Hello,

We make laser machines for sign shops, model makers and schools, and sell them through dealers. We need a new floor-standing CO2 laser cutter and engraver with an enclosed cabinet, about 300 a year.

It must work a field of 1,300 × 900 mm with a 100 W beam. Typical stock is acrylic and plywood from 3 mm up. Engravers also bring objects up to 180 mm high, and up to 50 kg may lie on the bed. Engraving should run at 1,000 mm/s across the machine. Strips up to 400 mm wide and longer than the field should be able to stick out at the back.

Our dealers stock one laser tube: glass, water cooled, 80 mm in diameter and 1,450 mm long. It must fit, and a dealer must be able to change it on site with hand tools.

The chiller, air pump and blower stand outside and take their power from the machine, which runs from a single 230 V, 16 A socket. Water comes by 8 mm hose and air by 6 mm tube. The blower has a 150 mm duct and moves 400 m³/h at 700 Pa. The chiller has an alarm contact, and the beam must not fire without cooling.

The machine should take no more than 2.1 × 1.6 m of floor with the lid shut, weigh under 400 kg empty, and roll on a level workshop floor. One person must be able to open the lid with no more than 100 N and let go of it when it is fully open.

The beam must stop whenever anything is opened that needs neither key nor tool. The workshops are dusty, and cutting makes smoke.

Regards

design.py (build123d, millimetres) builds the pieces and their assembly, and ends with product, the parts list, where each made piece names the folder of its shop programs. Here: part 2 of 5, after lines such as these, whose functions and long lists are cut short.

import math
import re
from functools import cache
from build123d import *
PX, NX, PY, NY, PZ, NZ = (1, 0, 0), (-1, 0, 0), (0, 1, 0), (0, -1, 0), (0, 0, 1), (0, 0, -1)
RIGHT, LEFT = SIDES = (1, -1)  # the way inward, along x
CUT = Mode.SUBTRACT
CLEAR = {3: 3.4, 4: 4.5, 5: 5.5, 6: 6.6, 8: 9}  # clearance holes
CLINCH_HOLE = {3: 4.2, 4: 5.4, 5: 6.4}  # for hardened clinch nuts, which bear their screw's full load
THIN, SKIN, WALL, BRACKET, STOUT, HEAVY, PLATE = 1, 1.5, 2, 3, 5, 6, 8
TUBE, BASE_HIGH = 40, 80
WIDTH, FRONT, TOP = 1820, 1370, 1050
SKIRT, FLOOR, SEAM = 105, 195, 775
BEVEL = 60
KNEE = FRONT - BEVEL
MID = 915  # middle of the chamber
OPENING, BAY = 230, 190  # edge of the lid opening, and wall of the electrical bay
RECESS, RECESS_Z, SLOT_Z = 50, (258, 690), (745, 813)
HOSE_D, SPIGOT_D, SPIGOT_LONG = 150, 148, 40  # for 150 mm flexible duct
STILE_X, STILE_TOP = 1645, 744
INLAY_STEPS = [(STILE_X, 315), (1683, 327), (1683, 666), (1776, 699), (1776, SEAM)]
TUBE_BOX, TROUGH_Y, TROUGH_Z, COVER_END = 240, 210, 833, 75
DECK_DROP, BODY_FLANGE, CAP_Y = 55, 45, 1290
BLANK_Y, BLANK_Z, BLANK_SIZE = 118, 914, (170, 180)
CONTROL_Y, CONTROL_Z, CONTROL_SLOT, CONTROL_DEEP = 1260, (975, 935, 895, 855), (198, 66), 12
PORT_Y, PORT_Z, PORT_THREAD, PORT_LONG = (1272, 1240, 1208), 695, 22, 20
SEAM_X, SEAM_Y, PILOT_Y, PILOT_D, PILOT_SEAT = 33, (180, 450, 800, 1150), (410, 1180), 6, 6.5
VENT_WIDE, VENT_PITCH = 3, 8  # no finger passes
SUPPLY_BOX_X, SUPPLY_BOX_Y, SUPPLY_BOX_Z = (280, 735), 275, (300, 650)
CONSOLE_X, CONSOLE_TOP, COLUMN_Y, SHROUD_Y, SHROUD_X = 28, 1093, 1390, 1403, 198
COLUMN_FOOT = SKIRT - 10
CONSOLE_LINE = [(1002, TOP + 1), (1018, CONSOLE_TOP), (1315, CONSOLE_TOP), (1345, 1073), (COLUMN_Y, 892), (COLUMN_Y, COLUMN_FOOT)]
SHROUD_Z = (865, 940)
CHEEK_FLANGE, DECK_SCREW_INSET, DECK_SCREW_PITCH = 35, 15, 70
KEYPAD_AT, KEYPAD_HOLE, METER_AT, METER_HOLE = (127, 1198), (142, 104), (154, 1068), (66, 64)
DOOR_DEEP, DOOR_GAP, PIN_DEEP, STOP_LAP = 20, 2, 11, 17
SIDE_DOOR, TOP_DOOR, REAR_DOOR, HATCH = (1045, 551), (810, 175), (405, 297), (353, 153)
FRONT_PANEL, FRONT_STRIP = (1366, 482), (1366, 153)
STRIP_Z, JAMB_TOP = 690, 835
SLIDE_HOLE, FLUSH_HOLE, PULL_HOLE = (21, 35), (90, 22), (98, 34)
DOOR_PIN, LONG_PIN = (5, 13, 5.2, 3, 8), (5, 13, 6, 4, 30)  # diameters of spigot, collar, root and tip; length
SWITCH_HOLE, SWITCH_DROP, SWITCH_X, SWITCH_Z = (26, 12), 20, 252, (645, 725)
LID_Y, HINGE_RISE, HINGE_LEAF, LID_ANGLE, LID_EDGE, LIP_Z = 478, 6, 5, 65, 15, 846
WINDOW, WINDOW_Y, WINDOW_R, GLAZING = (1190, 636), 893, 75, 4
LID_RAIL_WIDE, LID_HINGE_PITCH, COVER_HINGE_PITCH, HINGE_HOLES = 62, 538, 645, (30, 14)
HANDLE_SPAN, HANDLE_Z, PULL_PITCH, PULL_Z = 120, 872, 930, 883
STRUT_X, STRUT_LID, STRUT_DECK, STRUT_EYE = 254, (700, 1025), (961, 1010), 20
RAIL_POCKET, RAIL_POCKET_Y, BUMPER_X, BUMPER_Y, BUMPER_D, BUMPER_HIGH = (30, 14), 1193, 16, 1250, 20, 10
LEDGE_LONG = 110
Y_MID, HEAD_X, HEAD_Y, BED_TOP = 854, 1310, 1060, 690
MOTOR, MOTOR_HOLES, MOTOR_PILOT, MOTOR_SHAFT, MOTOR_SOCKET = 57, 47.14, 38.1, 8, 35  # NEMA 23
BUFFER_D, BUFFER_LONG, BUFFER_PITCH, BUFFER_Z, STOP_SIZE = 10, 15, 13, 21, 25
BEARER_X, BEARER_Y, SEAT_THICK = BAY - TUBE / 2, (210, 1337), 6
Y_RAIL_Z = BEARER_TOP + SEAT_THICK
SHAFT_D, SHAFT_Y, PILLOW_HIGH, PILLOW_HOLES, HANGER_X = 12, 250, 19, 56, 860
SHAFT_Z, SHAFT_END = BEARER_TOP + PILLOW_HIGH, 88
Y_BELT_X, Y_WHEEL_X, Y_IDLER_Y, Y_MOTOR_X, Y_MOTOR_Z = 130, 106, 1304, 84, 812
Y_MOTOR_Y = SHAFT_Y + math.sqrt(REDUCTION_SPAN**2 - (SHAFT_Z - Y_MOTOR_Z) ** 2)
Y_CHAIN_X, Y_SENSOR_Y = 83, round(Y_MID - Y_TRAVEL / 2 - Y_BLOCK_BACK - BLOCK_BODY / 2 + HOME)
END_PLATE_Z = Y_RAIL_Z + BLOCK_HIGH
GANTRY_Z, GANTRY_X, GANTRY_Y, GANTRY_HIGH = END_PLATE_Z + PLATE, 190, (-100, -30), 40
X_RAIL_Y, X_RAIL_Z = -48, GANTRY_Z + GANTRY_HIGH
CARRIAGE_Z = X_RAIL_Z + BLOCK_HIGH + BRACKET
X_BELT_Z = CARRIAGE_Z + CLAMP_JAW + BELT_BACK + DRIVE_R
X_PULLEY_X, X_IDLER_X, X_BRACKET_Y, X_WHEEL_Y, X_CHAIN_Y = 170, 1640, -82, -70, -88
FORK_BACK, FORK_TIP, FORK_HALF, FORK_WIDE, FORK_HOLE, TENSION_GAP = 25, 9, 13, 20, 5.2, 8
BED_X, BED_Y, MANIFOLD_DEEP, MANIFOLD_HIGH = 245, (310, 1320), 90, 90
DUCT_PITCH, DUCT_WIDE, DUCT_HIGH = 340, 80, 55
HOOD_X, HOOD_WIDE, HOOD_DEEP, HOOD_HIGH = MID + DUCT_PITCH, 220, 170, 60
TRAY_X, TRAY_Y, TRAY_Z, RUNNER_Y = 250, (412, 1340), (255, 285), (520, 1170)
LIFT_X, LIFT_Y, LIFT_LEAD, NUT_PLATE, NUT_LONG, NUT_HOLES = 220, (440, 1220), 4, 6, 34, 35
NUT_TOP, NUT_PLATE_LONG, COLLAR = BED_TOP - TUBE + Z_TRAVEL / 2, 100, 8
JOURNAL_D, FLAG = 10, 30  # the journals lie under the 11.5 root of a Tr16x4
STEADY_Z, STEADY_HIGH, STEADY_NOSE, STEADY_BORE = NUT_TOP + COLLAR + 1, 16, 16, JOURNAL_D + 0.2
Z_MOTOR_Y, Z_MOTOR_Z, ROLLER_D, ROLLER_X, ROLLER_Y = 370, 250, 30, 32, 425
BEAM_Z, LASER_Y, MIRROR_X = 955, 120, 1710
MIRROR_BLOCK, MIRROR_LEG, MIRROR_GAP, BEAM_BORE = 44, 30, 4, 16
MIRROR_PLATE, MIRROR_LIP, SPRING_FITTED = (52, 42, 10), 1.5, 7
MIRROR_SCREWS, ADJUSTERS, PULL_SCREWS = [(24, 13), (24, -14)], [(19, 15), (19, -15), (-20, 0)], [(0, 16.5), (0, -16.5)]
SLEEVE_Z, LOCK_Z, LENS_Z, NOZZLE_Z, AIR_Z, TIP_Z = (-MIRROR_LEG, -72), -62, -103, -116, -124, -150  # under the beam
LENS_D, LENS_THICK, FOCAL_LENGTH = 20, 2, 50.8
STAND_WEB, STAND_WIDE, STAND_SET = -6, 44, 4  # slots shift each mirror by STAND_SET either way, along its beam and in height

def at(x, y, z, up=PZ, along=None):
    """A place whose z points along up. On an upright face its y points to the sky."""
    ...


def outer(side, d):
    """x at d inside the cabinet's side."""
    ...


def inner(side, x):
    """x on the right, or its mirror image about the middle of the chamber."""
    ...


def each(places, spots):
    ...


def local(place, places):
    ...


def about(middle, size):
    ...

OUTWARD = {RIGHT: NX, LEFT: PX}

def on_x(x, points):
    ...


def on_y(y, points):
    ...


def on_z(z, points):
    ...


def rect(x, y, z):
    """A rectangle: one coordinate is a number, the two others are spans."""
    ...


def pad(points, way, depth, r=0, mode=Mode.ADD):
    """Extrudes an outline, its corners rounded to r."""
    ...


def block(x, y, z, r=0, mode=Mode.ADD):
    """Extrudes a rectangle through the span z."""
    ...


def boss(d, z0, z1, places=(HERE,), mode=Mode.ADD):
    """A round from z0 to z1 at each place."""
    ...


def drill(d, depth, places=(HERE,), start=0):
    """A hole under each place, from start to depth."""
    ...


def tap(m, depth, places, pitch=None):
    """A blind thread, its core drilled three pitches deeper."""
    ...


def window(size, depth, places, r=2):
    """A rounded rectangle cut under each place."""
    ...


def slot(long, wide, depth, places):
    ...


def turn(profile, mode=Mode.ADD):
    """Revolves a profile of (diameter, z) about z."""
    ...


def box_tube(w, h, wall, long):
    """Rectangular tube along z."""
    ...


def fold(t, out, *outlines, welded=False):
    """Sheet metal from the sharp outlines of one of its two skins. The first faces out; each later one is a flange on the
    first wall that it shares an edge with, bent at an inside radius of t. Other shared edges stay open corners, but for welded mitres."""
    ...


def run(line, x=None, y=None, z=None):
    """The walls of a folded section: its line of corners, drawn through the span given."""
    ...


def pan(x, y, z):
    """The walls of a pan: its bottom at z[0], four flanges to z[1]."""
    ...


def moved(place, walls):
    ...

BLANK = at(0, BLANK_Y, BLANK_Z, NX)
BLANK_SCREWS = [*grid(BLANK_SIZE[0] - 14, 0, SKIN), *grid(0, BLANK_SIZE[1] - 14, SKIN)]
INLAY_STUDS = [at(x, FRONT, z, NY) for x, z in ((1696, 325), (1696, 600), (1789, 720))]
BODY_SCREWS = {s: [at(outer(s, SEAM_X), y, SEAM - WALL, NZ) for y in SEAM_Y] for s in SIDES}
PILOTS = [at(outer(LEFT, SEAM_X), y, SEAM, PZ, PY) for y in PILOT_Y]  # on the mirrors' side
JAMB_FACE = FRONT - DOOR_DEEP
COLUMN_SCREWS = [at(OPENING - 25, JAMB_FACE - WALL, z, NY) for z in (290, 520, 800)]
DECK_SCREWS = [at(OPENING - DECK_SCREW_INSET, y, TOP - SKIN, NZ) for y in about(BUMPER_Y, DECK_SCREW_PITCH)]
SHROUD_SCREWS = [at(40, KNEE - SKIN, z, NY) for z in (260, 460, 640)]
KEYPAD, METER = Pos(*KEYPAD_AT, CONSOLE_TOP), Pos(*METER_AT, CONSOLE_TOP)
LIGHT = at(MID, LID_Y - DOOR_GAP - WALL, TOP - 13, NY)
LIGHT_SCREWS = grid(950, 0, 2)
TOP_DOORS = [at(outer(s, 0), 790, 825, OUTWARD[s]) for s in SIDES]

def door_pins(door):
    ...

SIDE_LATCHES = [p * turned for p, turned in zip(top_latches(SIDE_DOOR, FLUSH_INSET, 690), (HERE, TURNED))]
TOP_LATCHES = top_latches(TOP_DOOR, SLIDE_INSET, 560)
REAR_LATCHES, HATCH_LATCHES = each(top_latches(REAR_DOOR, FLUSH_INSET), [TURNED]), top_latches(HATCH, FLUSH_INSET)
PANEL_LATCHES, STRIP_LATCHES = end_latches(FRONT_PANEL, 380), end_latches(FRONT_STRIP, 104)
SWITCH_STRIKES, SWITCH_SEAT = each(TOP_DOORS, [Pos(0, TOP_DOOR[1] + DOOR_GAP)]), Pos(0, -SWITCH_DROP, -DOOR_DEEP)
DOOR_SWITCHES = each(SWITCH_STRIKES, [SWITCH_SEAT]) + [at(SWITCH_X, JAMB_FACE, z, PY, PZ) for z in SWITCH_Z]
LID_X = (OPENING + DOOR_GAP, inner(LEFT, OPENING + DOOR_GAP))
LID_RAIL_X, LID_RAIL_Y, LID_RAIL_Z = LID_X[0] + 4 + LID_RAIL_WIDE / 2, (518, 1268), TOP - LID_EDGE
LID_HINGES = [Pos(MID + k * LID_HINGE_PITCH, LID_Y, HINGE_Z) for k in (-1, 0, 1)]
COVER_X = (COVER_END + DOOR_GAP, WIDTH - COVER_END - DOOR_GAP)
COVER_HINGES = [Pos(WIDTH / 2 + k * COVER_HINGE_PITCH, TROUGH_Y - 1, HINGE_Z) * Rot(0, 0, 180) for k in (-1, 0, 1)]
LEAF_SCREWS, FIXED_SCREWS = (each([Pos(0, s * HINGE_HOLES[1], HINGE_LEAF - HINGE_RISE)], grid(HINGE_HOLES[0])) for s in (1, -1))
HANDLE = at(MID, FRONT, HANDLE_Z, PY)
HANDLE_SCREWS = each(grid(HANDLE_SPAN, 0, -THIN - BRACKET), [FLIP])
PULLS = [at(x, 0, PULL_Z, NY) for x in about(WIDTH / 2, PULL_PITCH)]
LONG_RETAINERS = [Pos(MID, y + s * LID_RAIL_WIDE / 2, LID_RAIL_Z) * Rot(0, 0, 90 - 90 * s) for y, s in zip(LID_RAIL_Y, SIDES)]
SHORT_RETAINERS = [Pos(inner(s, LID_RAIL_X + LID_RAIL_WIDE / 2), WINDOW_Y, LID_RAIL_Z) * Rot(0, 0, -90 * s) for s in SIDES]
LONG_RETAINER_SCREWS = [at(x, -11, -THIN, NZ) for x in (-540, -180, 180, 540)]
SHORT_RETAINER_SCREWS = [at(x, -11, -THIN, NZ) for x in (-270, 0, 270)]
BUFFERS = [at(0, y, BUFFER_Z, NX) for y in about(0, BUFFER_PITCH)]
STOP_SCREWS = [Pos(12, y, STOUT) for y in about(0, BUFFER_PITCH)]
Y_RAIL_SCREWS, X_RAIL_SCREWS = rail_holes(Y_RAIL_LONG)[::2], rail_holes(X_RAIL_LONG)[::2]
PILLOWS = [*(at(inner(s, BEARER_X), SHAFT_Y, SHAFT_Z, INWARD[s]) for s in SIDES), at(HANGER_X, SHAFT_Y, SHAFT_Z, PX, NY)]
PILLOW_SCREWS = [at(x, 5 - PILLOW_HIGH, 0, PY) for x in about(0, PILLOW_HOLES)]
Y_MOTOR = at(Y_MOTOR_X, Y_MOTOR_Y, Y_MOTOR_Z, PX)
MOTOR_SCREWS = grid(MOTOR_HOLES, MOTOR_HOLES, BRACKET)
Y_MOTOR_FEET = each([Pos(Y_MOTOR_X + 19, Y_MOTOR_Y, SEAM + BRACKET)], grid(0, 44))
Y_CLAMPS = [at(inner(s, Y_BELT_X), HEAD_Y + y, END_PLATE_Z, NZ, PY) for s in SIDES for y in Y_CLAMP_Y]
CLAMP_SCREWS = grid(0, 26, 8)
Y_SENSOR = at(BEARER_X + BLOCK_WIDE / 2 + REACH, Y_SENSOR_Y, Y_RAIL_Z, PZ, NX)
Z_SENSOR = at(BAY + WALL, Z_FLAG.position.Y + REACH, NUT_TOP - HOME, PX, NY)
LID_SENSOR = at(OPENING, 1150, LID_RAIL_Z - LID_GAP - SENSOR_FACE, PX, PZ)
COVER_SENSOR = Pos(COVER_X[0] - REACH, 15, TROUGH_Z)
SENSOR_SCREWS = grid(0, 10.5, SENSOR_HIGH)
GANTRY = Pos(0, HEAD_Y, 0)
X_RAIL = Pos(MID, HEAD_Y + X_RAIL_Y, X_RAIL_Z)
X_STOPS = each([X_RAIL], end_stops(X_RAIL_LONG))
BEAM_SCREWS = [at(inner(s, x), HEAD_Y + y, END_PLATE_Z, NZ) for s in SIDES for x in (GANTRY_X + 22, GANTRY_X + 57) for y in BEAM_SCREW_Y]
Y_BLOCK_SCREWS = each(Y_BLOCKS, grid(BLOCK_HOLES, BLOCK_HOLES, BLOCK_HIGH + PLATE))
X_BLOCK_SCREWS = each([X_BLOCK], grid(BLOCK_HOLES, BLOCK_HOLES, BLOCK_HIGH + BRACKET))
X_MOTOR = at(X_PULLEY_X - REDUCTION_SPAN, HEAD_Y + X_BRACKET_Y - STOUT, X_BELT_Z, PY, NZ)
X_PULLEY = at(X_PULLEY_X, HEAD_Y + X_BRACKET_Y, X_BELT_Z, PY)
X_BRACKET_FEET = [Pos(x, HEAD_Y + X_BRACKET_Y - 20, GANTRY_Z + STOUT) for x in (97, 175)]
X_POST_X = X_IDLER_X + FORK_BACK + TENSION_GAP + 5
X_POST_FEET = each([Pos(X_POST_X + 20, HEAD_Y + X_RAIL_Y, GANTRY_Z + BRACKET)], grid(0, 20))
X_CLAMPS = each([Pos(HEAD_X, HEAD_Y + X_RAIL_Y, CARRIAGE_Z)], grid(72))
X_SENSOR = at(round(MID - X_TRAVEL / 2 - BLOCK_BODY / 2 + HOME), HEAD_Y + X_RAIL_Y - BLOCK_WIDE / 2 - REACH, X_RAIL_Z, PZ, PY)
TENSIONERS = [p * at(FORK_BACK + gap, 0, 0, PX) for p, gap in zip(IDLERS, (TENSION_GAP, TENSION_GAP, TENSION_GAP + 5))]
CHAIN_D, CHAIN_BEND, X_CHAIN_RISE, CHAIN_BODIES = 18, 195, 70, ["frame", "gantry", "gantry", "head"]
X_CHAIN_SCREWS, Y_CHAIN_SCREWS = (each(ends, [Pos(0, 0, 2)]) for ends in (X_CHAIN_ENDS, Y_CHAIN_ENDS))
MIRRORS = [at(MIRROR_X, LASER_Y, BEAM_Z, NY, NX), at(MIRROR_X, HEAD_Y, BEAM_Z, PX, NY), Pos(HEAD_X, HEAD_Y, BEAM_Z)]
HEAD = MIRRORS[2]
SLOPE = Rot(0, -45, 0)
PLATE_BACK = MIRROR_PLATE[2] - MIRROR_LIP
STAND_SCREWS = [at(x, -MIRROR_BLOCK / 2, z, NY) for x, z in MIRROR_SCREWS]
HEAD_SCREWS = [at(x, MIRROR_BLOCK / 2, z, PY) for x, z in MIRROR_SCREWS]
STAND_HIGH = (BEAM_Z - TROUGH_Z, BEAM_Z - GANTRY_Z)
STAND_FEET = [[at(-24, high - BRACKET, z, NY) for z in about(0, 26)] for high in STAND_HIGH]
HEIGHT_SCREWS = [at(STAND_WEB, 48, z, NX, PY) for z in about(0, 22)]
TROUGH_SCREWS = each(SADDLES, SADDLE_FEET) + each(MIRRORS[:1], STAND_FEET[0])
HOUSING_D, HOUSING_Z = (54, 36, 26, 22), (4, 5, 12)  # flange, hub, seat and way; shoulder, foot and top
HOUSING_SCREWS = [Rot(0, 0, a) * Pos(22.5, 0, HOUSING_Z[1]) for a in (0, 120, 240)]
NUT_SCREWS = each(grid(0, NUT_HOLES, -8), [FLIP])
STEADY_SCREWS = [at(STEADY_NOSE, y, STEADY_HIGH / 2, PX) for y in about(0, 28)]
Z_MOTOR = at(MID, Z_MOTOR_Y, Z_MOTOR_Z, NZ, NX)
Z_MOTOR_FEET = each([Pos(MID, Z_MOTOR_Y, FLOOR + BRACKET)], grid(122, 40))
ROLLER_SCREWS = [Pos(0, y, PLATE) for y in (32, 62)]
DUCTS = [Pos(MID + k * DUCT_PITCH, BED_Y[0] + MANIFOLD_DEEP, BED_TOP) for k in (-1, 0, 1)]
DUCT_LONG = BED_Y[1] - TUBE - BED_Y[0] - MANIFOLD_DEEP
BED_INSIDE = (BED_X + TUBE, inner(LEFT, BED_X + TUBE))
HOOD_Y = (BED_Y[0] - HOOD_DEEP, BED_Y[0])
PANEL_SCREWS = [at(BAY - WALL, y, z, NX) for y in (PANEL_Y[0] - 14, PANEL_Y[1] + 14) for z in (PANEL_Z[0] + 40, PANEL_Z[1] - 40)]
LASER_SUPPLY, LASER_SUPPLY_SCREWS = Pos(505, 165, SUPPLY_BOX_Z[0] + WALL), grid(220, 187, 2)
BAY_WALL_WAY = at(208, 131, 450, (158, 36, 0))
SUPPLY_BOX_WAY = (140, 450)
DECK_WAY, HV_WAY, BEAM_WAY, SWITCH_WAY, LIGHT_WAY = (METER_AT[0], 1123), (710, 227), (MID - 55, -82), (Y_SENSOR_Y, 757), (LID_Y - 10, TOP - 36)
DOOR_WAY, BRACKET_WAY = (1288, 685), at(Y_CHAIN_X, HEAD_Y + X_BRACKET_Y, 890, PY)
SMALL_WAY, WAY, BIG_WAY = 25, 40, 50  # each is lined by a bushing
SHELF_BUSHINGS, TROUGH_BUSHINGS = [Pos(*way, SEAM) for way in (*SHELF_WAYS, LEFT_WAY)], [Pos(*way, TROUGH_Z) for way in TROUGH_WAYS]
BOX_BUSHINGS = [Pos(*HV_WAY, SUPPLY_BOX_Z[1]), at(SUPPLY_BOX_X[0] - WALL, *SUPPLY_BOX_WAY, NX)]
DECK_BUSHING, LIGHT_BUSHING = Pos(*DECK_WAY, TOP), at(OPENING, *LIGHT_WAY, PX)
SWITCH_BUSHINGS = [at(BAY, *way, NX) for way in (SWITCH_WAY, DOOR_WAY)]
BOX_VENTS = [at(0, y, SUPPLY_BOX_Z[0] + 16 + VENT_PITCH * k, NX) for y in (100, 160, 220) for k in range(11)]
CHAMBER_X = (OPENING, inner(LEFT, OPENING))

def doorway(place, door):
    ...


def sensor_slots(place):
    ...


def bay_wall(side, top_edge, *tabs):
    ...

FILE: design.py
def make_right_bay_wall():
    with BuildPart() as p:
        y0, y1 = about(Y_SENSOR_Y, 30)
        bay_wall(RIGHT, [(y1, SEAM + 20), (y1, Y_RAIL_Z), (y0, Y_RAIL_Z), (y0, SEAM + 20)], rect((BAY, BAY + 34), (y0, y1), Y_RAIL_Z))
        drill(CLINCH_HOLE[5], 6, PANEL_SCREWS)
        sensor_slots(Y_SENSOR)
        sensor_slots(Z_SENSOR)
        boss(BIG_WAY, -5, 5, [BAY_WALL_WAY], CUT)
        drill(SMALL_WAY, WALL, SWITCH_BUSHINGS)
    return p.part


def make_left_bay_wall():
    with BuildPart() as p:
        bay_wall(LEFT, [])
    return p.part


def shelf(side, front):
    """Roofs a bay and carries a bearer; its flange is the stop of the side door."""
    edge, wall, wing = outer(side, DOOR_DEEP), inner(side, BAY), inner(side, OPENING - 4)
    fold(WALL, PZ, on_z(SEAM, [(edge, SKIN), (wing, SKIN), (wing, RECESS), (wall, BEARER_Y[0] - 2), (wall, front), (edge, front)]),
         rect(edge, (SKIN, front), (SEAM - 21, SEAM)))


def make_right_shelf():
    with BuildPart() as p:
        shelf(RIGHT, KNEE - SKIN)
        slot(10, CLEAR[5], WALL, BODY_SCREWS[RIGHT])  # they take up the two weldments' difference in width
        drill(CLINCH_HOLE[5], 6, Y_MOTOR_FEET)
        drill(CLINCH_HOLE[4], 6, Y_CHAIN_SCREWS[:1])
        drill(WAY, WALL, SHELF_BUSHINGS[:-1])
    return p.part


def make_left_shelf():
    with BuildPart() as p:
        shelf(LEFT, FRONT - 15)
        drill(6, WALL, BODY_SCREWS[LEFT])
        drill(PILOT_SEAT, WALL, PILOTS)
        drill(WAY, WALL, SHELF_BUSHINGS[-1:])
    return p.part


def front_jamb(side, *tab):
    x, edge = inner(side, BAY + WALL), inner(side, OPENING + STOP_LAP)
    fold(WALL, PY, on_y(JAMB_FACE, [(edge, FLOOR), *tab, (edge, JAMB_TOP), (x, JAMB_TOP), (x, FLOOR)]),
         rect(x, (JAMB_FACE - 40, JAMB_FACE), (FLOOR, JAMB_TOP)), rect((x, edge), (JAMB_FACE - 20, JAMB_FACE), FLOOR))


def make_right_jamb():
    """Its tab carries the switches of the front panel and the front strip."""
    edge, tip, low, high = OPENING + STOP_LAP, SWITCH_X + 14, SWITCH_Z[0] - 25, SWITCH_Z[1] + 25
    with BuildPart() as p:
        front_jamb(RIGHT, (edge, low), (tip, low), (tip, high), (edge, high))
        drill(CLEAR[5], WALL, COLUMN_SCREWS)
        window(SWITCH_HOLE, WALL, DOOR_SWITCHES[2:], 1)
    return p.part


def make_left_jamb():
    with BuildPart() as p:
        front_jamb(LEFT)
    return p.part


def make_strip_lug():
    with BuildPart() as p:
        block((-32, 10), (-9, 9), (0, HEAVY))
        drill(6, HEAVY, [Pos(0, 0, HEAVY)])
    return p.part


def make_stile():
    with BuildPart() as p:
        fold(SKIN, PY, *run([(STILE_X, FRONT), (CHAMBER_X[1], FRONT), (CHAMBER_X[1], JAMB_FACE)], z=(FLOOR, STILE_TOP)),
             rect((CHAMBER_X[1], STILE_X), (JAMB_FACE + 1, FRONT), FLOOR))
    return p.part


def make_inlay():
    """Perforated sheet behind the stepped window of the left pillar: the air inlet of that bay."""
    y, pitch = FRONT - SKIN, 10
    spots = [(STILE_X + 7 + (i + j % 2 / 2) * pitch, 330 + j * pitch) for j in range(44) for i in range(13)]
    spots = [(x, z) for x, z in spots if x < 1772 and z < STILE_TOP - 6 + (x - STILE_X) / 4.4 and (x < 1679 or z > 672 + (x - 1683) / 2.8)]
    with BuildPart() as p:
        pad(on_y(y, [(1630, 300), (1708, 300), (1708, 655), (1801, 688), (1801, SEAM - 3), (1630, SEAM - 3)]), NY, SKIN, 3)
        drill(3.6, SKIN, [at(x, y, z, PY) for x, z in spots])
        boss(CLEAR[4], 0, 5, INLAY_STUDS, CUT)
    return p.part


def make_supply_box():
    with BuildPart() as p:
        (z0, z1), y = SUPPLY_BOX_Z, RECESS + SKIN
        fold(WALL, NZ, *run([(y, z0), (SUPPLY_BOX_Y, z0), (SUPPLY_BOX_Y, z1), (y, z1)], x=SUPPLY_BOX_X))
        drill(CLINCH_HOLE[4], 6, each([LASER_SUPPLY], LASER_SUPPLY_SCREWS))
        drill(WAY, WALL, BOX_BUSHINGS[:1])
    return p.part


def box_wall():
    pad(rect(0, (RECESS + SKIN, SUPPLY_BOX_Y), SUPPLY_BOX_Z), PX, WALL)


def make_supply_box_end():
    with BuildPart() as p:
        box_wall()
        drill(WAY, WALL, [at(0, *SUPPLY_BOX_WAY, NX)])
    return p.part


def make_supply_box_grille():
    with BuildPart() as p:
        box_wall()
        slot(50, VENT_WIDE, WALL, BOX_VENTS)
    return p.part


def strike(wide, lap):
    fold(WALL, PZ, *run([(16, -SKIN), (0, -SKIN), (0, -DOOR_DEEP), (-lap, -DOOR_DEEP)], x=about(0, wide)))


def make_strike():
    """Welded inside a doorway: the door shuts on it, a cam catches behind it or a pin stands in it."""
    with BuildPart() as p:
        strike(40, STOP_LAP)
        drill(CLEAR[5], WALL, [at(0, 0, -PIN_DEEP, NY)])
    return p.part


def make_switch_strike():
    with BuildPart() as p:
        strike(44, SWITCH_DROP + 14)
        window(SWITCH_HOLE, WALL, [SWITCH_SEAT], 1)
    return p.part


# ---------------------------------------------------------------- upper body

def tube_box_end(side):
    x, wrap = outer(side, 0), outer(side, COVER_END)
    fold(SKIN, OUTWARD[side], rect(x, (0, TUBE_BOX), (SEAM, TOP)), rect((x, wrap), 0, (SEAM, TOP)), rect((x, wrap), (0, TUBE_BOX), TOP),
         rect((x, outer(side, BODY_FLANGE)), about(SEAM_Y[0], 80), SEAM))
    drill(CLINCH_HOLE[5], 6, BODY_SCREWS[side][:1])


def make_right_box_end():
    with BuildPart() as p:
        tube_box_end(RIGHT)
        window((BLANK_SIZE[0] - 30, BLANK_SIZE[1] - 44), SKIN, [BLANK], 10)
        drill(CLINCH_HOLE[3], 4, each([BLANK], BLANK_SCREWS))
        drill(12, SKIN, [Pos(45, 85, TOP)])
    return p.part


def make_left_box_end():
    with BuildPart() as p:
        tube_box_end(LEFT)
    return p.part


def make_blanking_plate():
    with BuildPart() as p:
        block(about(0, BLANK_SIZE[0]), about(0, BLANK_SIZE[1]), (0, SKIN), 8)
        drill(CLEAR[3], SKIN, BLANK_SCREWS)
    return p.part


def make_trough():
    """Rear rail with the pass-through notch, floor and front wall of the tube compartment, and the hinge strip."""
    whole, cover = (SKIN, WIDTH - SKIN), (COVER_END, WIDTH - COVER_END)
    rail = [(cover[0], TROUGH_Z), (cover[0], SEAM), (OPENING, SEAM), (OPENING, SLOT_Z[1]), (CHAMBER_X[1], SLOT_Z[1]), (CHAMBER_X[1], SEAM), (cover[1], SEAM), (cover[1], TROUGH_Z)]
    floor = [(whole[0], 4), (cover[0], 4), (cover[0], 0), (cover[1], 0), (cover[1], 4), (whole[1], 4), (whole[1], TROUGH_Y), (whole[0], TROUGH_Y)]
    wall = [(x, TOP - y if y < TROUGH_Y else TROUGH_Z) for x, y in floor]
    with BuildPart() as p:
        fold(WALL, PZ, on_z(TROUGH_Z, floor), on_y(0, rail), on_y(TROUGH_Y, wall), rect(cover, (TROUGH_Y, TUBE_BOX), TOP))
        drill(CLEAR[4], 10, each(COVER_HINGES, FIXED_SCREWS))
        drill(CLINCH_HOLE[5], 8, TROUGH_SCREWS)
        drill(30, WALL, [at(MIRROR_X, TROUGH_Y, BEAM_Z, NY)])
        drill(WAY, WALL, TROUGH_BUSHINGS)
        sensor_slots(COVER_SENSOR)
        window((28, 12), WALL, [Pos(0, BLANK_Y, TROUGH_Z)])  # clears a screw of the blanking plate
    return p.part


def make_hanger():
    z = SHAFT_Z + PILLOW_HIGH
    with BuildPart() as p:
        block(about(HANGER_X, 40), about(SHAFT_Y, 2 * (SHAFT_Y - TROUGH_Y - WALL)), (z, z + PLATE))
        drill(6, 20, each(PILLOWS[2:], PILLOW_SCREWS))
    return p.part


def upper_side(side, front, wall_outline, door):
    x, edge = outer(side, 0), inner(side, OPENING)
    fold(SKIN, OUTWARD[side], on_x(x, wall_outline), rect((x, edge), (TUBE_BOX, front), TOP), rect(edge, (TUBE_BOX, front), (TOP - DECK_DROP, TOP)),
         rect((x, outer(side, BODY_FLANGE)), (390, 1200), SEAM))
    doorway(door, TOP_DOOR)
    drill(CLINCH_HOLE[5], 6, BODY_SCREWS[side][1:])


def make_right_upper_side():
    with BuildPart() as p:
        upper_side(RIGHT, KNEE, [(TUBE_BOX, SEAM), (KNEE, SEAM), (KNEE, TOP), (TUBE_BOX, TOP)], TOP_DOORS[0])
        slot(*CONTROL_SLOT, SKIN, [at(0, CONTROL_Y, sum(CONTROL_Z) / 4, NX, PZ)])
        sensor_slots(LID_SENSOR)
        slot(9, CLEAR[6], SKIN, DECK_SCREWS)  # they take up where the console stands on the lower body
        drill(WAY, SKIN, [DECK_BUSHING])
        drill(SMALL_WAY, SKIN, [LIGHT_BUSHING])
    return p.part


def make_left_upper_side():
    with BuildPart() as p:
        upper_side(LEFT, CAP_Y, [(TUBE_BOX, SEAM), (FRONT, SEAM), (FRONT, TOP - BEVEL), (KNEE, TOP), (TUBE_BOX, TOP)], TOP_DOORS[1])
        boss(PILOT_D + 0.3, 0, SKIN, PILOTS[:1], CUT)  # a hole and a slot on two pins set the tube to the rails
        slot(12, PILOT_D + 0.3, SKIN, each(PILOTS[1:], [Pos(0, 0, SKIN)]))
    return p.part


def make_pillar_cap():
    """Its inner flanges are TIG welded at their mitre and to the deck's flange, and carry the left deck's inner corner."""
    x0, x1, knee = CHAMBER_X[1], WIDTH - SKIN, TOP - BEVEL
    mitre = (FRONT - 18, knee - 7.5)
    with BuildPart() as p:
        fold(SKIN, PY, on_y(FRONT, [(x1, knee), (x0, knee), (x0, STILE_TOP), (STILE_X, STILE_TOP), INLAY_STEPS[-1], (x1, SEAM)]),
             *run([(FRONT, knee), (KNEE, TOP), (CAP_Y, TOP)], x=(x0, x1)),
             on_x(x0, [(FRONT, knee), (FRONT, STILE_TOP), (mitre[0], STILE_TOP), mitre]),
             on_x(x0, [(FRONT, knee), (KNEE, TOP), (CAP_Y, TOP), (CAP_Y, TOP - DECK_DROP), mitre]), welded=True)
    return p.part


def make_rear_deck():
    edge = LID_Y - DOOR_GAP
    with BuildPart() as p:
        fold(WALL, PZ, *run([(TUBE_BOX, TOP), (edge, TOP), (edge, TOP - 22)], x=CHAMBER_X))
        drill(CLEAR[4], 10, each(LID_HINGES, FIXED_SCREWS))
        drill(3, 5, each([LIGHT], LIGHT_SCREWS))
    return p.part


def make_ledge():
    """Carries a bumper, on which the shut lid lies. The left one laps the seam between the deck and the pillar cap."""
    with BuildPart() as p:
        fold(BRACKET, PZ, *run([(BUMPER_X + 12, 0), (0, 0), (0, -24)], y=about(0, LEDGE_LONG)))
        drill(5, BRACKET, [Pos(BUMPER_X, 0)])
    return p.part


def make_control_pan():
    with BuildPart() as p:
        fold(SKIN, NZ, *pan(about(0, CONTROL_SLOT[1] + 10), about(0, CONTROL_SLOT[0] + 12), (-SKIN, CONTROL_DEEP - SKIN)))
        drill(22.5, SKIN, [Pos(0, z - sum(CONTROL_Z) / 4) for z in CONTROL_Z])  # 22 mm panel controls
    return p.part


STRUT_BOSS, STRUT_BOSS_D = STRUT_X - STRUT_EYE / 2 - OPENING - HEAVY, 16


def make_strut_plate():
    """Spreads a gas spring's moment along the deck's flange."""
    with BuildPart() as p:
        block(about(0, 160), (-13, 21), (0, HEAVY), 4)
        boss(CLEAR[6], 0, HEAVY, mode=CUT)
    return p.part


def make_strut_boss():
    with BuildPart() as p:
        turn([(6, 0), (STRUT_BOSS_D, 0), (STRUT_BOSS_D, STRUT_BOSS - 0.5), (STRUT_BOSS_D - 1, STRUT_BOSS), (6, STRUT_BOSS)])  # M6
    return p.part


# ---------------------------------------------------------------- console

def make_console():
    with BuildPart() as p:
        fold(SKIN, NY, *run(CONSOLE_LINE, x=(CONSOLE_X + WALL, OPENING - WALL)))
        window(KEYPAD_HOLE, SKIN, [KEYPAD])
        window(METER_HOLE, SKIN, [METER])
        drill(3.2, SKIN, [Pos(x, METER_AT[1], CONSOLE_TOP) for x in (58, 74, 90)])
    return p.part


def make_inner_cheek():
    """Screwed to the jamb, it carries the right deck's inner corner, on which the lid and its gas spring bear."""
    flange = (OPENING - CHEEK_FLANGE, OPENING)
    with BuildPart() as p:
        fold(WALL, PX, on_x(OPENING, [(CONSOLE_LINE[0][0], TOP), *CONSOLE_LINE[1:], (JAMB_FACE, COLUMN_FOOT), (JAMB_FACE, TOP - DECK_DROP - 20), (KNEE, TOP - DECK_DROP), (KNEE, TOP)]),
             rect(flange, JAMB_FACE, (FLOOR + 20, JAMB_TOP)), rect(flange, (CONSOLE_LINE[1][0], KNEE - WALL), TOP))
        drill(CLINCH_HOLE[5], 6, COLUMN_SCREWS + DECK_SCREWS)
    return p.part


def make_outer_cheek():
    with BuildPart() as p:
        pad(on_x(CONSOLE_X, [(CONSOLE_LINE[0][0], TOP), *CONSOLE_LINE[1:-1], (KNEE + 30, CONSOLE_LINE[-2][1]), (KNEE, TOP - BEVEL), (KNEE, TOP)]), PX, WALL)
    return p.part


def make_shroud():
    """The black guard round the console's column: slanted top bevel, chamfered corner, and a wing up to the deck."""
    x0, side_y, slope = CONSOLE_X - 1, SHROUD_Y - CONSOLE_X + 1, Vector(0, -14, 40)
    low, high, peak = Vector(SHROUD_X, SHROUD_Y, SHROUD_Z[0]), Vector(x0, SHROUD_Y, SHROUD_Z[1]), (0, side_y, TOP)
    with BuildPart() as p:
        fold(WALL, PY, [low, high, (x0, SHROUD_Y, COLUMN_FOOT), (SHROUD_X, SHROUD_Y, COLUMN_FOOT)],
             [high, high - (4, 4, 3), peak, (0, side_y, COLUMN_FOOT), (x0, SHROUD_Y, COLUMN_FOOT)],
             rect(0, (KNEE, side_y), (COLUMN_FOOT, TOP)),
             rect(SHROUD_X, (COLUMN_Y, SHROUD_Y), (COLUMN_FOOT, SHROUD_Z[0])),
             [low, high, high + slope * 1.2, low + slope * 0.8],
             rect((0, 52), KNEE, (FLOOR + 20, PORT_Z)))
        drill(CLINCH_HOLE[5], 6, SHROUD_SCREWS)
    return p.part


def make_shroud_cap():
    x0, side_y = CONSOLE_X - 1, SHROUD_Y - CONSOLE_X + 1
    peak, back = (WALL, side_y - 1, TOP), (x0, side_y - 14, TOP)
    with BuildPart() as p:
        fold(WALL, PZ, [(WALL, KNEE, TOP), peak, back, (x0, KNEE, TOP)], [peak, back, (x0, SHROUD_Y - 6, SHROUD_Z[1] + 14)])
    return p.part


# ---------------------------------------------------------------- doors

def door(size, latches, hole):
    fold(SKIN, PZ, *pan(about(0, size[0]), (0, size[1]), (0, -DOOR_DEEP)))
    window(hole, SKIN, latches, 1)
    drill(5.2, SKIN, door_pins(size))


def make_side_door():
    with BuildPart() as p:
        door(SIDE_DOOR, SIDE_LATCHES, FLUSH_HOLE)
    return p.part


def make_top_door():
    with BuildPart() as p:
        door(TOP_DOOR, TOP_LATCHES, SLIDE_HOLE)
    return p.part


def make_rear_door():
    with BuildPart() as p:
        door(REAR_DOOR, REAR_LATCHES, FLUSH_HOLE)
        slot(31, 3, SKIN, [Pos(41 * i, 39 + 7.6 * j) for i in range(-2, 3) for j in range(9)])
    return p.part


def make_hatch():
    with BuildPart() as p:
        door(HATCH, HATCH_LATCHES, FLUSH_HOLE)
    return p.part


def make_front_panel():
    with BuildPart() as p:
        door(FRONT_PANEL, PANEL_LATCHES, SLIDE_HOLE)
    return p.part


def make_front_strip():
    with BuildPart() as p:
        door(FRONT_STRIP, STRIP_LATCHES, SLIDE_HOLE)
    return p.part


def pin_point(sizes):
    """From the collar to the tip: a short pin is one cone, a long one a shank with a point."""
    _, collar, root, tip, long = sizes
    return [(collar, DOOR_GAP), (root, DOOR_GAP), *[(root, long - 2)] * (sizes == LONG_PIN), (tip, long)]


def door_pin(sizes):
    spigot, collar, *_, long = sizes
    with BuildPart() as p:
        turn([(0, -SKIN), (spigot, -SKIN), (spigot, 0), (collar, 0), *pin_point(sizes), (0, long)])
    return p.part


def make_door_pin():
    return door_pin(DOOR_PIN)


def make_long_door_pin():
    return door_pin(LONG_PIN)


# ---------------------------------------------------------------- lid and tube cover

def edged(line, x, first):
    """A hood along x with an edge flange all round. Its line of corners starts at the hinge."""
    points = [Vector(0, y, z) for y, z in line]
    inward = [(b - a).normalized().cross(Vector(PX)) * first for a, b in zip(points, points[1:])]
    mitres = [inward[0], *((a + b) / (1 + a.dot(b)) for a, b in zip(inward, inward[1:])), inward[-1]]
    edge = [(q.Y, q.Z) for q in (p + m * LID_EDGE for p, m in zip(points, mitres))]
    ends = [on_x(v, [line[k], line[k + 1], edge[k + 1], edge[k]]) for v in x for k in range(len(line) - 1)]
    return [*run(line, x=x), *run([line[0], edge[0]], x=x), *run([line[-1], edge[-1]], x=x), *ends]

def make_lid_skin():
    """The mitres of its edge flanges are TIG welded and ground flush: they carry the lip and its handle."""
    with BuildPart() as p:
        fold(THIN, PZ, *edged([(LID_Y + DOOR_GAP, TOP), (KNEE, TOP), (FRONT, TOP - BEVEL), (FRONT, LIP_Z)], LID_X, 1), welded=True)
        window(WINDOW, THIN, [Pos(MID, WINDOW_Y, TOP)], WINDOW_R)
        drill(CLEAR[4], 10, each(LID_HINGES, LEAF_SCREWS))
        drill(CLEAR[6], BRACKET + THIN, each([HANDLE], HANDLE_SCREWS))
    return p.part


def make_handle_plate():
    with BuildPart() as p:
        block(about(0, HANDLE_SPAN + 60), about(0, 36), (-THIN - BRACKET, -THIN), 4)
        drill(CLEAR[6], BRACKET, HANDLE_SCREWS)
    return p.part


def lid_rail(long, t=THIN):
    (y0, y1), high = about(0, LID_RAIL_WIDE), LID_EDGE - THIN
    fold(t, NY, *run([(y0, high), (y0, 0), (y1, 0), (y1, high)], x=about(0, long)))


SIDE_RAILS = [at(inner(s, LID_RAIL_X), WINDOW_Y, LID_RAIL_Z, PZ, NY if s == RIGHT else PY) for s in SIDES]
CROSS_RAILS = [Pos(MID, y, LID_RAIL_Z) for y in LID_RAIL_Y]
CROSS_RAIL_LONG = 2 * (MID - LID_RAIL_X) - LID_RAIL_WIDE


def side_rail():
    """Thicker than the rest of the lid: a gas spring bears on it."""
    lid_rail(LID_RAIL_Y[1] - LID_RAIL_Y[0] + LID_RAIL_WIDE, SKIN)
    drill(CLINCH_HOLE[3], 5, local(SIDE_RAILS[0], each(SHORT_RETAINERS[:1], SHORT_RETAINER_SCREWS)))


def make_lid_side_rail():
    with BuildPart() as p:
        side_rail()
    return p.part


def make_lid_right_rail():
    long, wide = RAIL_POCKET
    with BuildPart() as p:
        side_rail()
        block(about(WINDOW_Y - RAIL_POCKET_Y, long), about(-LID_RAIL_WIDE / 2, 2 * wide), (0, LID_EDGE / 2), mode=CUT)
    return p.part


def make_lid_rear_rail():
    with BuildPart() as p:
        lid_rail(CROSS_RAIL_LONG)
        drill(CLINCH_HOLE[3], 5, local(CROSS_RAILS[0], each(LONG_RETAINERS[:1], LONG_RETAINER_SCREWS)))
        window((54, 36), LID_EDGE, [at(h.position.X - MID, -LID_RAIL_WIDE / 2 + 8, 0, NZ) for h in LID_HINGES])  # pockets for the hinges' nuts
    return p.part


def make_lid_front_rail():
    with BuildPart() as p:
        lid_rail(CROSS_RAIL_LONG)
        drill(CLINCH_HOLE[3], 5, local(CROSS_RAILS[1], each(LONG_RETAINERS[1:], LONG_RETAINER_SCREWS)))
    return p.part


def make_strut_lug():
    drop = LID_RAIL_Z - STRUT_LID[1]
    with BuildPart() as p:
        pad(on_z(0, [(-20, drop), (-9, -9), (9, -9), (20, drop)]), NZ, PLATE)
        drill(6, PLATE)
    return p.part


def make_window():
    with BuildPart() as p:
        block(about(0, CROSS_RAIL_LONG - 4), about(0, LID_RAIL_Y[1] - LID_RAIL_Y[0] - LID_RAIL_WIDE - 4), (-GLAZING, 0), 10)
    return p.part


def retainer(long, screws):
    step = LID_EDGE - THIN - GLAZING
    with BuildPart() as p:
        fold(THIN, PZ, *run([(-20, 0), (1, 0), (1, step), (19, step)], x=about(0, long)))
        drill(CLEAR[3], THIN, screws)
    return p.part


def make_long_retainer():
    return retainer(WINDOW[0] - 20, LONG_RETAINER_SCREWS)


def make_short_retainer():
    return retainer(WINDOW[1] - 20, SHORT_RETAINER_SCREWS)


def make_tube_cover():
    with BuildPart() as p:
        fold(WALL, PZ, *edged([(TROUGH_Y - DOOR_GAP, TOP), (0, TOP), (0, TROUGH_Z)], COVER_X, -1))
        drill(CLEAR[4], 10, each(COVER_HINGES, LEAF_SCREWS))
        window(PULL_HOLE, WALL, PULLS)
    return p.part


# ---------------------------------------------------------------- bed and its lift

def make_bed_side():
    with BuildPart() as p:
        box_tube(TUBE, TUBE, WALL, BED_Y[1] - BED_Y[0])
    return p.part


def make_bed_front():
    with BuildPart() as p:
        box_tube(TUBE, TUBE, WALL, BED_INSIDE[1] - BED_INSIDE[0])
    return p.part


DUCT_MOUTH = [(14, 9), (35, 31), (35, 49)]  # half width and depth: 23 cm2, for the 16 cm2 of a duct's holes


def make_manifold():
    """Gathers the smoke from the ducts and the rear edge of the work, for the hose to the exhaust."""
    front, z = BED_Y[0] + MANIFOLD_DEEP, (BED_TOP - MANIFOLD_HIGH, BED_TOP)
    bays = [MID + (k - 1.5) * DUCT_PITCH for k in range(4)]
    with BuildPart() as p:
        fold(SKIN, PY, *moved(Rot(90, 0, 0), pan(BED_INSIDE, z, (-front, -BED_Y[0] - SKIN))))
        drill(7, SKIN, [at(x + 55 * i, front, BED_TOP - 20 - 25 * j, PY) for x in bays for i in (-1, 0, 1) for j in range(3)])
        for duct in DUCTS:
            pad(on_y(front, [(duct.position.X + s * x, BED_TOP - drop) for s in SIDES for x, drop in DUCT_MOUTH[::s]]), NY, SKIN, 3, CUT)
    return p.part


def make_manifold_back():
    with BuildPart() as p:
        pad(rect(BED_INSIDE, BED_Y[0], (BED_TOP - MANIFOLD_HIGH, BED_TOP)), PY, SKIN)
        window((HOOD_WIDE - 10, HOOD_HIGH - 10), SKIN, [at(HOOD_X, BED_Y[0], BED_TOP - HOOD_HIGH / 2, NY)], 5)
    return p.part


def make_hood():
    """Leads the smoke from the back of the manifold down into the hose."""
    with BuildPart() as p:
        fold(SKIN, PZ, *pan(about(HOOD_X, HOOD_WIDE), HOOD_Y, (BED_TOP, BED_TOP - HOOD_HIGH + SKIN))[:-1])
    return p.part


def make_hood_floor():
    with BuildPart() as p:
        block(about(0, HOOD_WIDE), about(0, HOOD_DEEP), (-SKIN, 0))
        drill(SPIGOT_D - 2 * SKIN, SKIN)
    return p.part


def make_outlet():
    with BuildPart() as p:
        turn([(SPIGOT_D - 2 * SKIN, 0), (SPIGOT_D, 0), (SPIGOT_D, SPIGOT_LONG), (SPIGOT_D - 2 * SKIN, SPIGOT_LONG)])
    return p.part


def make_duct():
    """A roofed bar: the work lies on its ridge, and smoke is drawn through its slopes."""
    half, ridge, foot = DUCT_WIDE / 2, 10, SKIN - DUCT_HIGH
    eave = ridge - half
    with BuildPart() as p:
        fold(SKIN, NX, *run([(-half, foot), (-half, eave), (-ridge, 0), (ridge, 0), (half, eave), (half, foot)], y=(0, DUCT_LONG)))
        drill(5.5, SKIN, [at(s * (ridge + d), 40 + 50 * k, -d, (s, 0, 1)) for s in SIDES for d in (9, 21) for k in range(17)])
    return p.part


def make_duct_floor():
    with BuildPart() as p:
        block(about(0, DUCT_WIDE), (0, DUCT_LONG), (-DUCT_HIGH, SKIN - DUCT_HIGH))
    return p.part


def make_nut_plate():
    with BuildPart() as p:
        block((-23, BED_X + TUBE - LIFT_X), about(0, NUT_PLATE_LONG), (0, NUT_PLATE), 5)
        boss(18, 0, NUT_PLATE, mode=CUT)
        drill(5, 20, NUT_SCREWS)
    return p.part


def make_z_flag():
    """A full-size target for the Z switch, on the edge of a nut plate."""
    with BuildPart() as p:
        block((0, FLAG), (-FLAG, 0), (0, BRACKET), 2)
    return p.part


def make_scrap_tray():
    """Roofs the Z drive under the whole field, and takes offcuts and the spent beam; it draws out behind the front panel."""
    with BuildPart() as p:
        fold(THIN, NZ, *pan((TRAY_X, inner(LEFT, TRAY_X)), TRAY_Y, TRAY_Z))
    return p.part


def make_tray_runner():
    with BuildPart() as p:
        fold(WALL, PX, *run([(25, FLOOR), (25, TRAY_Z[0]), (-1, TRAY_Z[0]), (-1, TRAY_Z[0] + 16)], y=about(0, RUNNER_Y[1] - RUNNER_Y[0])))
    return p.part


def make_tray_stop():
    """Bears the middle of the tray, and its finger keeps the tray off the Z motor."""
    (y0, y1), z, face = RUNNER_Y, TRAY_Z[0], TRAY_Y[0] - 1
    with BuildPart() as p:
        pad(on_x(MID - WALL / 2, [(y0, FLOOR), (y1, FLOOR), (y1, z), (face, z), (face, z + 16), (face - 8, z + 16), (face - 8, z - 15)]), PX, WALL)
    return p.part


def make_screw_housing():
    """Seat of a 6000 bearing, which carries a lift screw."""
    (flange, hub, seat, way), (shoulder, foot, top) = HOUSING_D, HOUSING_Z
    with BuildPart() as p:
        turn([(way, 0), (flange, 0), (flange, foot), (hub, foot), (hub, top - 0.5), (hub - 1, top), (seat + 1, top), (seat, top - 0.5), (seat, shoulder), (way, shoulder)])
        drill(CLEAR[4], foot, HOUSING_SCREWS)
    return p.part


def make_steady():
    """Plain bearing for the top of a lift screw; its wide holes let it find the screw's line."""
    with BuildPart() as p:
        block((BAY + WALL - LIFT_X, STEADY_NOSE), about(0, 42), (0, STEADY_HIGH))
        boss(STEADY_BORE, 0, STEADY_HIGH, mode=CUT)
        chamfer(p.edges().filter_by(GeomType.CIRCLE).sort_by(Axis.Z)[0], 0.5)
        drill(CLEAR[6], 50, STEADY_SCREWS)
    return p.part


ACROSS = [Rot(0, 0, 90)]


def motor_screws(place, t=BRACKET):
    return each([place * Pos(0, 0, t - BRACKET)], MOTOR_SCREWS)


def motor_seat(place, t=BRACKET, slide=0):
    """With slide, the holes are slots that tension the motor's belt."""
    for d, places in ((MOTOR_PILOT + 0.4, [place * Pos(0, 0, t)]), (CLEAR[4], motor_screws(place, t))):
        if slide:
            slot(d + slide, d, t, each(places, ACROSS))
        else:
            drill(d, t, places)


def make_z_motor_bracket():
    foot = FLOOR + BRACKET
    line = [(MID + x, z) for x, z in ((-74, foot), (-45, foot), (-45, Z_MOTOR_Z), (45, Z_MOTOR_Z), (45, foot), (74, foot))]
    with BuildPart() as p:
        fold(BRACKET, PZ, *run(line, y=about(Z_MOTOR_Y, 64)))
        motor_seat(Z_MOTOR)
        drill(CLEAR[5], BRACKET, Z_MOTOR_FEET)
    return p.part


def make_roller_base():
    with BuildPart() as p:
        block(about(0, 34), (-17, 80), (0, PLATE), 4)
        boss(8, 0, PLATE, mode=CUT)
        slot(16, 6, PLATE, each(ROLLER_SCREWS, ACROSS))
    return p.part


# ---------------------------------------------------------------- Y drive and gantry

SHAFT_LONG, SHAFT_FLAT = MID - 1 - SHAFT_END, (0.5, 62)  # the flat takes the pulleys' set screws


def make_cross_shaft():
    with BuildPart() as p:
        boss(SHAFT_D, 0, SHAFT_LONG)
        chamfer(p.edges().filter_by(GeomType.CIRCLE), 0.5)
        block(about(0, SHAFT_D), (SHAFT_D / 2 - SHAFT_FLAT[0], SHAFT_D), (0, SHAFT_FLAT[1]), mode=CUT)
    return p.part


def make_y_motor_bracket():
    with BuildPart() as p:
        fold(BRACKET, NX, *run([(Y_MOTOR_X, Y_MOTOR_Z + 31), (Y_MOTOR_X, SEAM), (Y_MOTOR_X + 28, SEAM)], y=about(Y_MOTOR_Y, 62)))
        motor_seat(Y_MOTOR)
        slot(11, CLEAR[5], BRACKET, each(Y_MOTOR_FEET, ACROSS))  # they tension the belt
    return p.part


def make_fork():
    with BuildPart() as p:
        fold(BRACKET, PZ, *run([(-FORK_TIP, FORK_HALF), (FORK_BACK, FORK_HALF), (FORK_BACK, -FORK_HALF), (-FORK_TIP, -FORK_HALF)], y=about(0, FORK_WIDE)))
        boss(FORK_HOLE, -FORK_HALF, FORK_HALF, mode=CUT)
        drill(5, BRACKET, [at(FORK_BACK, 0, 0, PX)])
    return p.part


def end_plate(outline, k):
    pad(on_z(END_PLATE_Z, outline), PZ, PLATE, 4)
    drill(CLEAR[4], PLATE, local(GANTRY, Y_BLOCK_SCREWS[4 * k:4 * k + 4]))
    drill(CLEAR[5], PLATE, local(GANTRY, BEAM_SCREWS[4 * k:4 * k + 4]))
    drill(4, 20, local(GANTRY, each(Y_CLAMPS[2 * k:2 * k + 2], CLAMP_SCREWS)))


def make_right_end_plate():
    with BuildPart() as p:
        end_plate([(60, -112), (260, -112), (260, -28), (190, -28), (170, -10), (60, -10)], 0)
        drill(5, STOUT + PLATE, local(GANTRY, X_BRACKET_FEET))
        drill(4, 12, local(GANTRY, Y_CHAIN_SCREWS[1:]))
    return p.part


def make_left_end_plate():
    with BuildPart() as p:
        end_plate([(1570, -100), (1740, -100), (1740, 42), (1680, 42), (1640, -28), (1570, -28)], 1)
        drill(5, 12, local(GANTRY, X_POST_FEET + each(MIRRORS[1:2], STAND_FEET[1])))
    return p.part


GANTRY_WEB, GANTRY_DECK = 3, 6
BEAM_HOLES = {d: [Pos(p.position.X, p.position.Y - HEAD_Y, X_RAIL_Z) for p in places] for d, places in (
    (3, each([X_SENSOR], SENSOR_SCREWS)), (4, each([X_RAIL], X_RAIL_SCREWS) + X_CHAIN_SCREWS[:1]), (5, each(X_STOPS, STOP_SCREWS)), (SMALL_WAY, [GANTRY * Pos(*BEAM_WAY)]))}
BEAM_HOLES[5] += each(local(GANTRY, BEAM_SCREWS), [Pos(0, 0, -PLATE)])


def make_gantry_beam():
    """Extruded, with two cells."""
    x, (y0, y1), mid = (GANTRY_X, inner(LEFT, GANTRY_X)), GANTRY_Y, sum(GANTRY_Y) / 2
    with BuildPart() as p:
        pad(rect(x[0], GANTRY_Y, (GANTRY_Z, X_RAIL_Z)), PX, x[1] - x[0], 2)
        for cell in ((y0 + GANTRY_WEB, mid - GANTRY_WEB / 2), (mid + GANTRY_WEB / 2, y1 - GANTRY_WEB)):
            pad(rect(x[0], cell, (GANTRY_Z + GANTRY_DECK, X_RAIL_Z - GANTRY_DECK)), PX, x[1] - x[0], 1, CUT)
        for d, places in BEAM_HOLES.items():
            drill(d, GANTRY_DECK + 1, places)
    return p.part


def make_x_stop():
    """A length of angle, screwed to the beam; it carries two buffers."""
    with BuildPart() as p:
        pad(on_y(-STOP_SIZE / 2, [(0, 0), (STOP_SIZE, 0), (STOP_SIZE, STOUT), (STOUT, STOUT), (STOUT, STOP_SIZE), (0, STOP_SIZE)]), PY, STOP_SIZE)
        drill(4, STOUT, BUFFERS)
        drill(CLEAR[5], STOUT, STOP_SCREWS)
    return p.part


def make_x_motor_bracket():
    """The drive pulley is overhung on it: the belt's 560 N, with the motor stalled, give 140 MPa round the axle."""
    y = X_BRACKET_Y
    with BuildPart() as p:
        fold(STOUT, PY, *run([(y, X_BELT_Z + 32), (y, GANTRY_Z), (y - 30, GANTRY_Z)], x=(X_PULLEY_X - 108, GANTRY_X - 3)))
        motor_seat(GANTRY.inverse() * X_MOTOR, STOUT, 4)
        drill(8.2, STOUT, local(GANTRY, [X_PULLEY]))
        drill(CLEAR[5], STOUT, local(GANTRY, X_BRACKET_FEET))
        drill(SMALL_WAY, STOUT, local(GANTRY, [BRACKET_WAY]))
    return p.part


def make_x_idler_post():
    with BuildPart() as p:
        fold(BRACKET, NX, *run([(X_POST_X, X_BELT_Z + 12), (X_POST_X, GANTRY_Z), (X_POST_X + 29, GANTRY_Z)], y=about(X_RAIL_Y, 32)))
        boss(CLEAR[5], 0, BRACKET, local(GANTRY, TENSIONERS[2:]), CUT)
        drill(CLEAR[5], BRACKET, local(GANTRY, X_POST_FEET))
    return p.part


def make_x_post_rib():
    """Takes the X belt's pull, 560 N with the motor stalled, down to the post's foot."""
    x, z, top, nick = X_POST_X + BRACKET, GANTRY_Z + BRACKET, X_BELT_Z - 7, BRACKET + 1
    with BuildPart() as p:
        pad(on_y(X_RAIL_Y - BRACKET / 2, [(x + nick, z), (x + 26, z), (x + 26, z + 10), (x + 8, top), (x, top), (x, z + nick)]), PY, BRACKET)
    return p.part


CARRIAGE = Pos(HEAD_X, HEAD_Y, 0)


def make_carriage():
    """Sits on the X block; the head hangs on its front leg, the drag chain ends on its rear one."""
    front, back, foot, arm = -MIRROR_BLOCK / 2, X_RAIL_Y - 27, CARRIAGE_Z - BRACKET, X_RAIL_Z + X_CHAIN_RISE - BRACKET
    with BuildPart() as p:
        fold(BRACKET, PY, *run([(front, BEAM_Z + 22), (front, foot), (back, foot), (back, arm), (back - 25, arm)], x=about(0, 84)))
        drill(CLEAR[4], BRACKET, local(CARRIAGE, X_BLOCK_SCREWS))
        drill(CLINCH_HOLE[4], 12, local(CARRIAGE, each(X_CLAMPS, CLAMP_SCREWS) + X_CHAIN_SCREWS[1:]))
        drill(CLINCH_HOLE[4], MIRROR_BLOCK + BRACKET, local(CARRIAGE, each([HEAD], HEAD_SCREWS)))
    return p.part


# ---------------------------------------------------------------- optics

def stand(high, feet):
    foot, long = high - BRACKET, CLEAR[5] + 2 * STAND_SET
    with BuildPart() as p:
        fold(BRACKET, NX, *run([(STAND_WEB, 34), (STAND_WEB, foot), (STAND_WEB - 32, foot)], z=about(0, STAND_WIDE)))
        slot(long, CLEAR[5], BRACKET, HEIGHT_SCREWS + feet)
    return p.part


def make_mirror_shelf():
    """Carries a mirror block, and slides up and down its stand."""
    top, web = MIRROR_BLOCK / 2, STAND_WEB + BRACKET
    with BuildPart() as p:
        fold(BRACKET, NY, *run([(MIRROR_LEG + 2, top), (web, top), (web, 62)], z=about(0, STAND_WIDE)))
        drill(CLINCH_HOLE[4], MIRROR_BLOCK + BRACKET, STAND_SCREWS)
        drill(CLINCH_HOLE[5], 2 * BRACKET, HEIGHT_SCREWS)
    return p.part


def make_first_stand():
    return stand(STAND_HIGH[0], STAND_FEET[0])


def make_second_stand():
    return stand(STAND_HIGH[1], STAND_FEET[1])


MIRROR_TIP, SLEEVE_THREAD, SLEEVE_DEEP = 22, 24, 8
PULL_THREAD, PULL_HOLES = 7, [SLOPE * Pos(u, v, -MIRROR_GAP) for u, v in PULL_SCREWS]
SLOPE_OFFSET = MIRROR_GAP * math.sqrt(2)
MIRROR_OUTLINE = [(MIRROR_LEG, -MIRROR_LEG), (MIRROR_LEG, MIRROR_TIP), (MIRROR_TIP + SLOPE_OFFSET, MIRROR_TIP), (-MIRROR_TIP, -MIRROR_TIP - SLOPE_OFFSET), (-MIRROR_TIP, -MIRROR_LEG)]


def make_mirror_block():
    """A wedge with two bores at right angles; the mirror plate is sprung against its slope."""
    with BuildPart() as p:
        pad(on_y(-MIRROR_BLOCK / 2, MIRROR_OUTLINE), PY, MIRROR_BLOCK)
        drill(BEAM_BORE, 2 * MIRROR_LEG, [at(MIRROR_LEG, 0, 0, PX), at(0, 0, -MIRROR_LEG, NZ)])
        drill(SLEEVE_THREAD, SLEEVE_DEEP, [at(0, 0, -MIRROR_LEG, NZ)])  # M24 x 1
        drill(SLEEVE_THREAD - 1, SLEEVE_DEEP + 2, [at(0, 0, -MIRROR_LEG, NZ)])
        drill(CLEAR[4], MIRROR_BLOCK, HEAD_SCREWS)
        tap(3, PULL_THREAD, PULL_HOLES)
    return p.part


RING_THREAD, MIRROR_D, MIRROR_THICK, MIRROR_EYE, MIRROR_SEAT = 27, 25, 3, 22, 1.2
RING_BORE, RING_NOSE, RING_GRIP, RING_Z = 18, 24.5, 24, (0.5, 1.7, 6, 7.5, 11)
SPRING_D, SPRING_WIRE, SPRING_FREE = 5.2, 0.8, 8.5


def make_mirror_plate():
    with BuildPart() as p:
        block(about(0, MIRROR_PLATE[0]), about(0, MIRROR_PLATE[1]), (-MIRROR_LIP, PLATE_BACK), 4)
        boss(MIRROR_EYE, -MIRROR_LIP, 0, mode=CUT)
        boss(MIRROR_D + 0.2, 0, MIRROR_SEAT, mode=CUT)
        boss(RING_THREAD - 1, MIRROR_SEAT, PLATE_BACK, mode=CUT)
        boss(RING_THREAD, MIRROR_THICK, PLATE_BACK, mode=CUT)  # M27 x 1
        drill(4, MIRROR_PLATE[2], [Pos(u, v, PLATE_BACK) for u, v in ADJUSTERS])
        drill(CLEAR[3], MIRROR_PLATE[2], [Pos(u, v, PLATE_BACK) for u, v in PULL_SCREWS])
    return p.part


def make_mirror_ring():
    nose, start, end, neck, top = RING_Z
    with BuildPart() as p:
        turn([(RING_BORE, 0), (RING_NOSE, 0), (RING_NOSE, nose), (RING_THREAD, start), (RING_THREAD, end), (RING_GRIP, neck), (RING_GRIP, top), (RING_BORE, top)])
    return p.part


def make_mirror_spring():
    with BuildPart() as p:
        boss(SPRING_D, 0, SPRING_FITTED)
        boss(SPRING_D - 2 * SPRING_WIRE, 0, SPRING_FITTED, mode=CUT)
    return p.part


SLEEVE_D, SLEEVE_TIP, RELIEF = 30, SLEEVE_DEEP - 1 - MIRROR_LEG, 2
BARREL_D, BARREL_PLAY, BARREL_Z = 20, 0.05, (-45, -88)
NOZZLE_D, NOZZLE_THREAD, CONE_Z, TIP_D, JET_D, THROAT_D, THROAT_Z = 26, 22, -132, 6, 2.5, 8, (-128, -142)
SEAL_Z = LENS_Z - LENS_THICK - 1.2
# Wherever the sleeve's thread ends, one of its three holes faces within 60 degrees of the front, and takes the focus screw
FOCUS_HOLES = [Rot(0, 0, a) * at(0, SLEEVE_D / 2, LOCK_Z, PY) for a in (0, 120, 240)]
AIR_PORT = at(NOZZLE_D / 2, 0, AIR_Z, PX)


def male_end(d, tip, shoulder):
    """A thread of 1 mm pitch, from its chamfer down to its relief."""
    return [(d - 1.4, tip), (d, tip - 0.7), (d, shoulder + RELIEF), (d - 1.6, shoulder + RELIEF), (d - 1.6, shoulder)]


def make_head_sleeve():
    top, foot = SLEEVE_Z
    with BuildPart() as p:
        turn([(BEAM_BORE, SLEEVE_TIP), *male_end(SLEEVE_THREAD, SLEEVE_TIP, top), (SLEEVE_D, top), (SLEEVE_D, foot + 1), (SLEEVE_D - 2, foot),
              (BARREL_D + 1, foot), (BARREL_D, foot + 0.5), (BARREL_D, top - 2), (BEAM_BORE, top - 2)])
        drill(4, 8, FOCUS_HOLES)
    return p.part
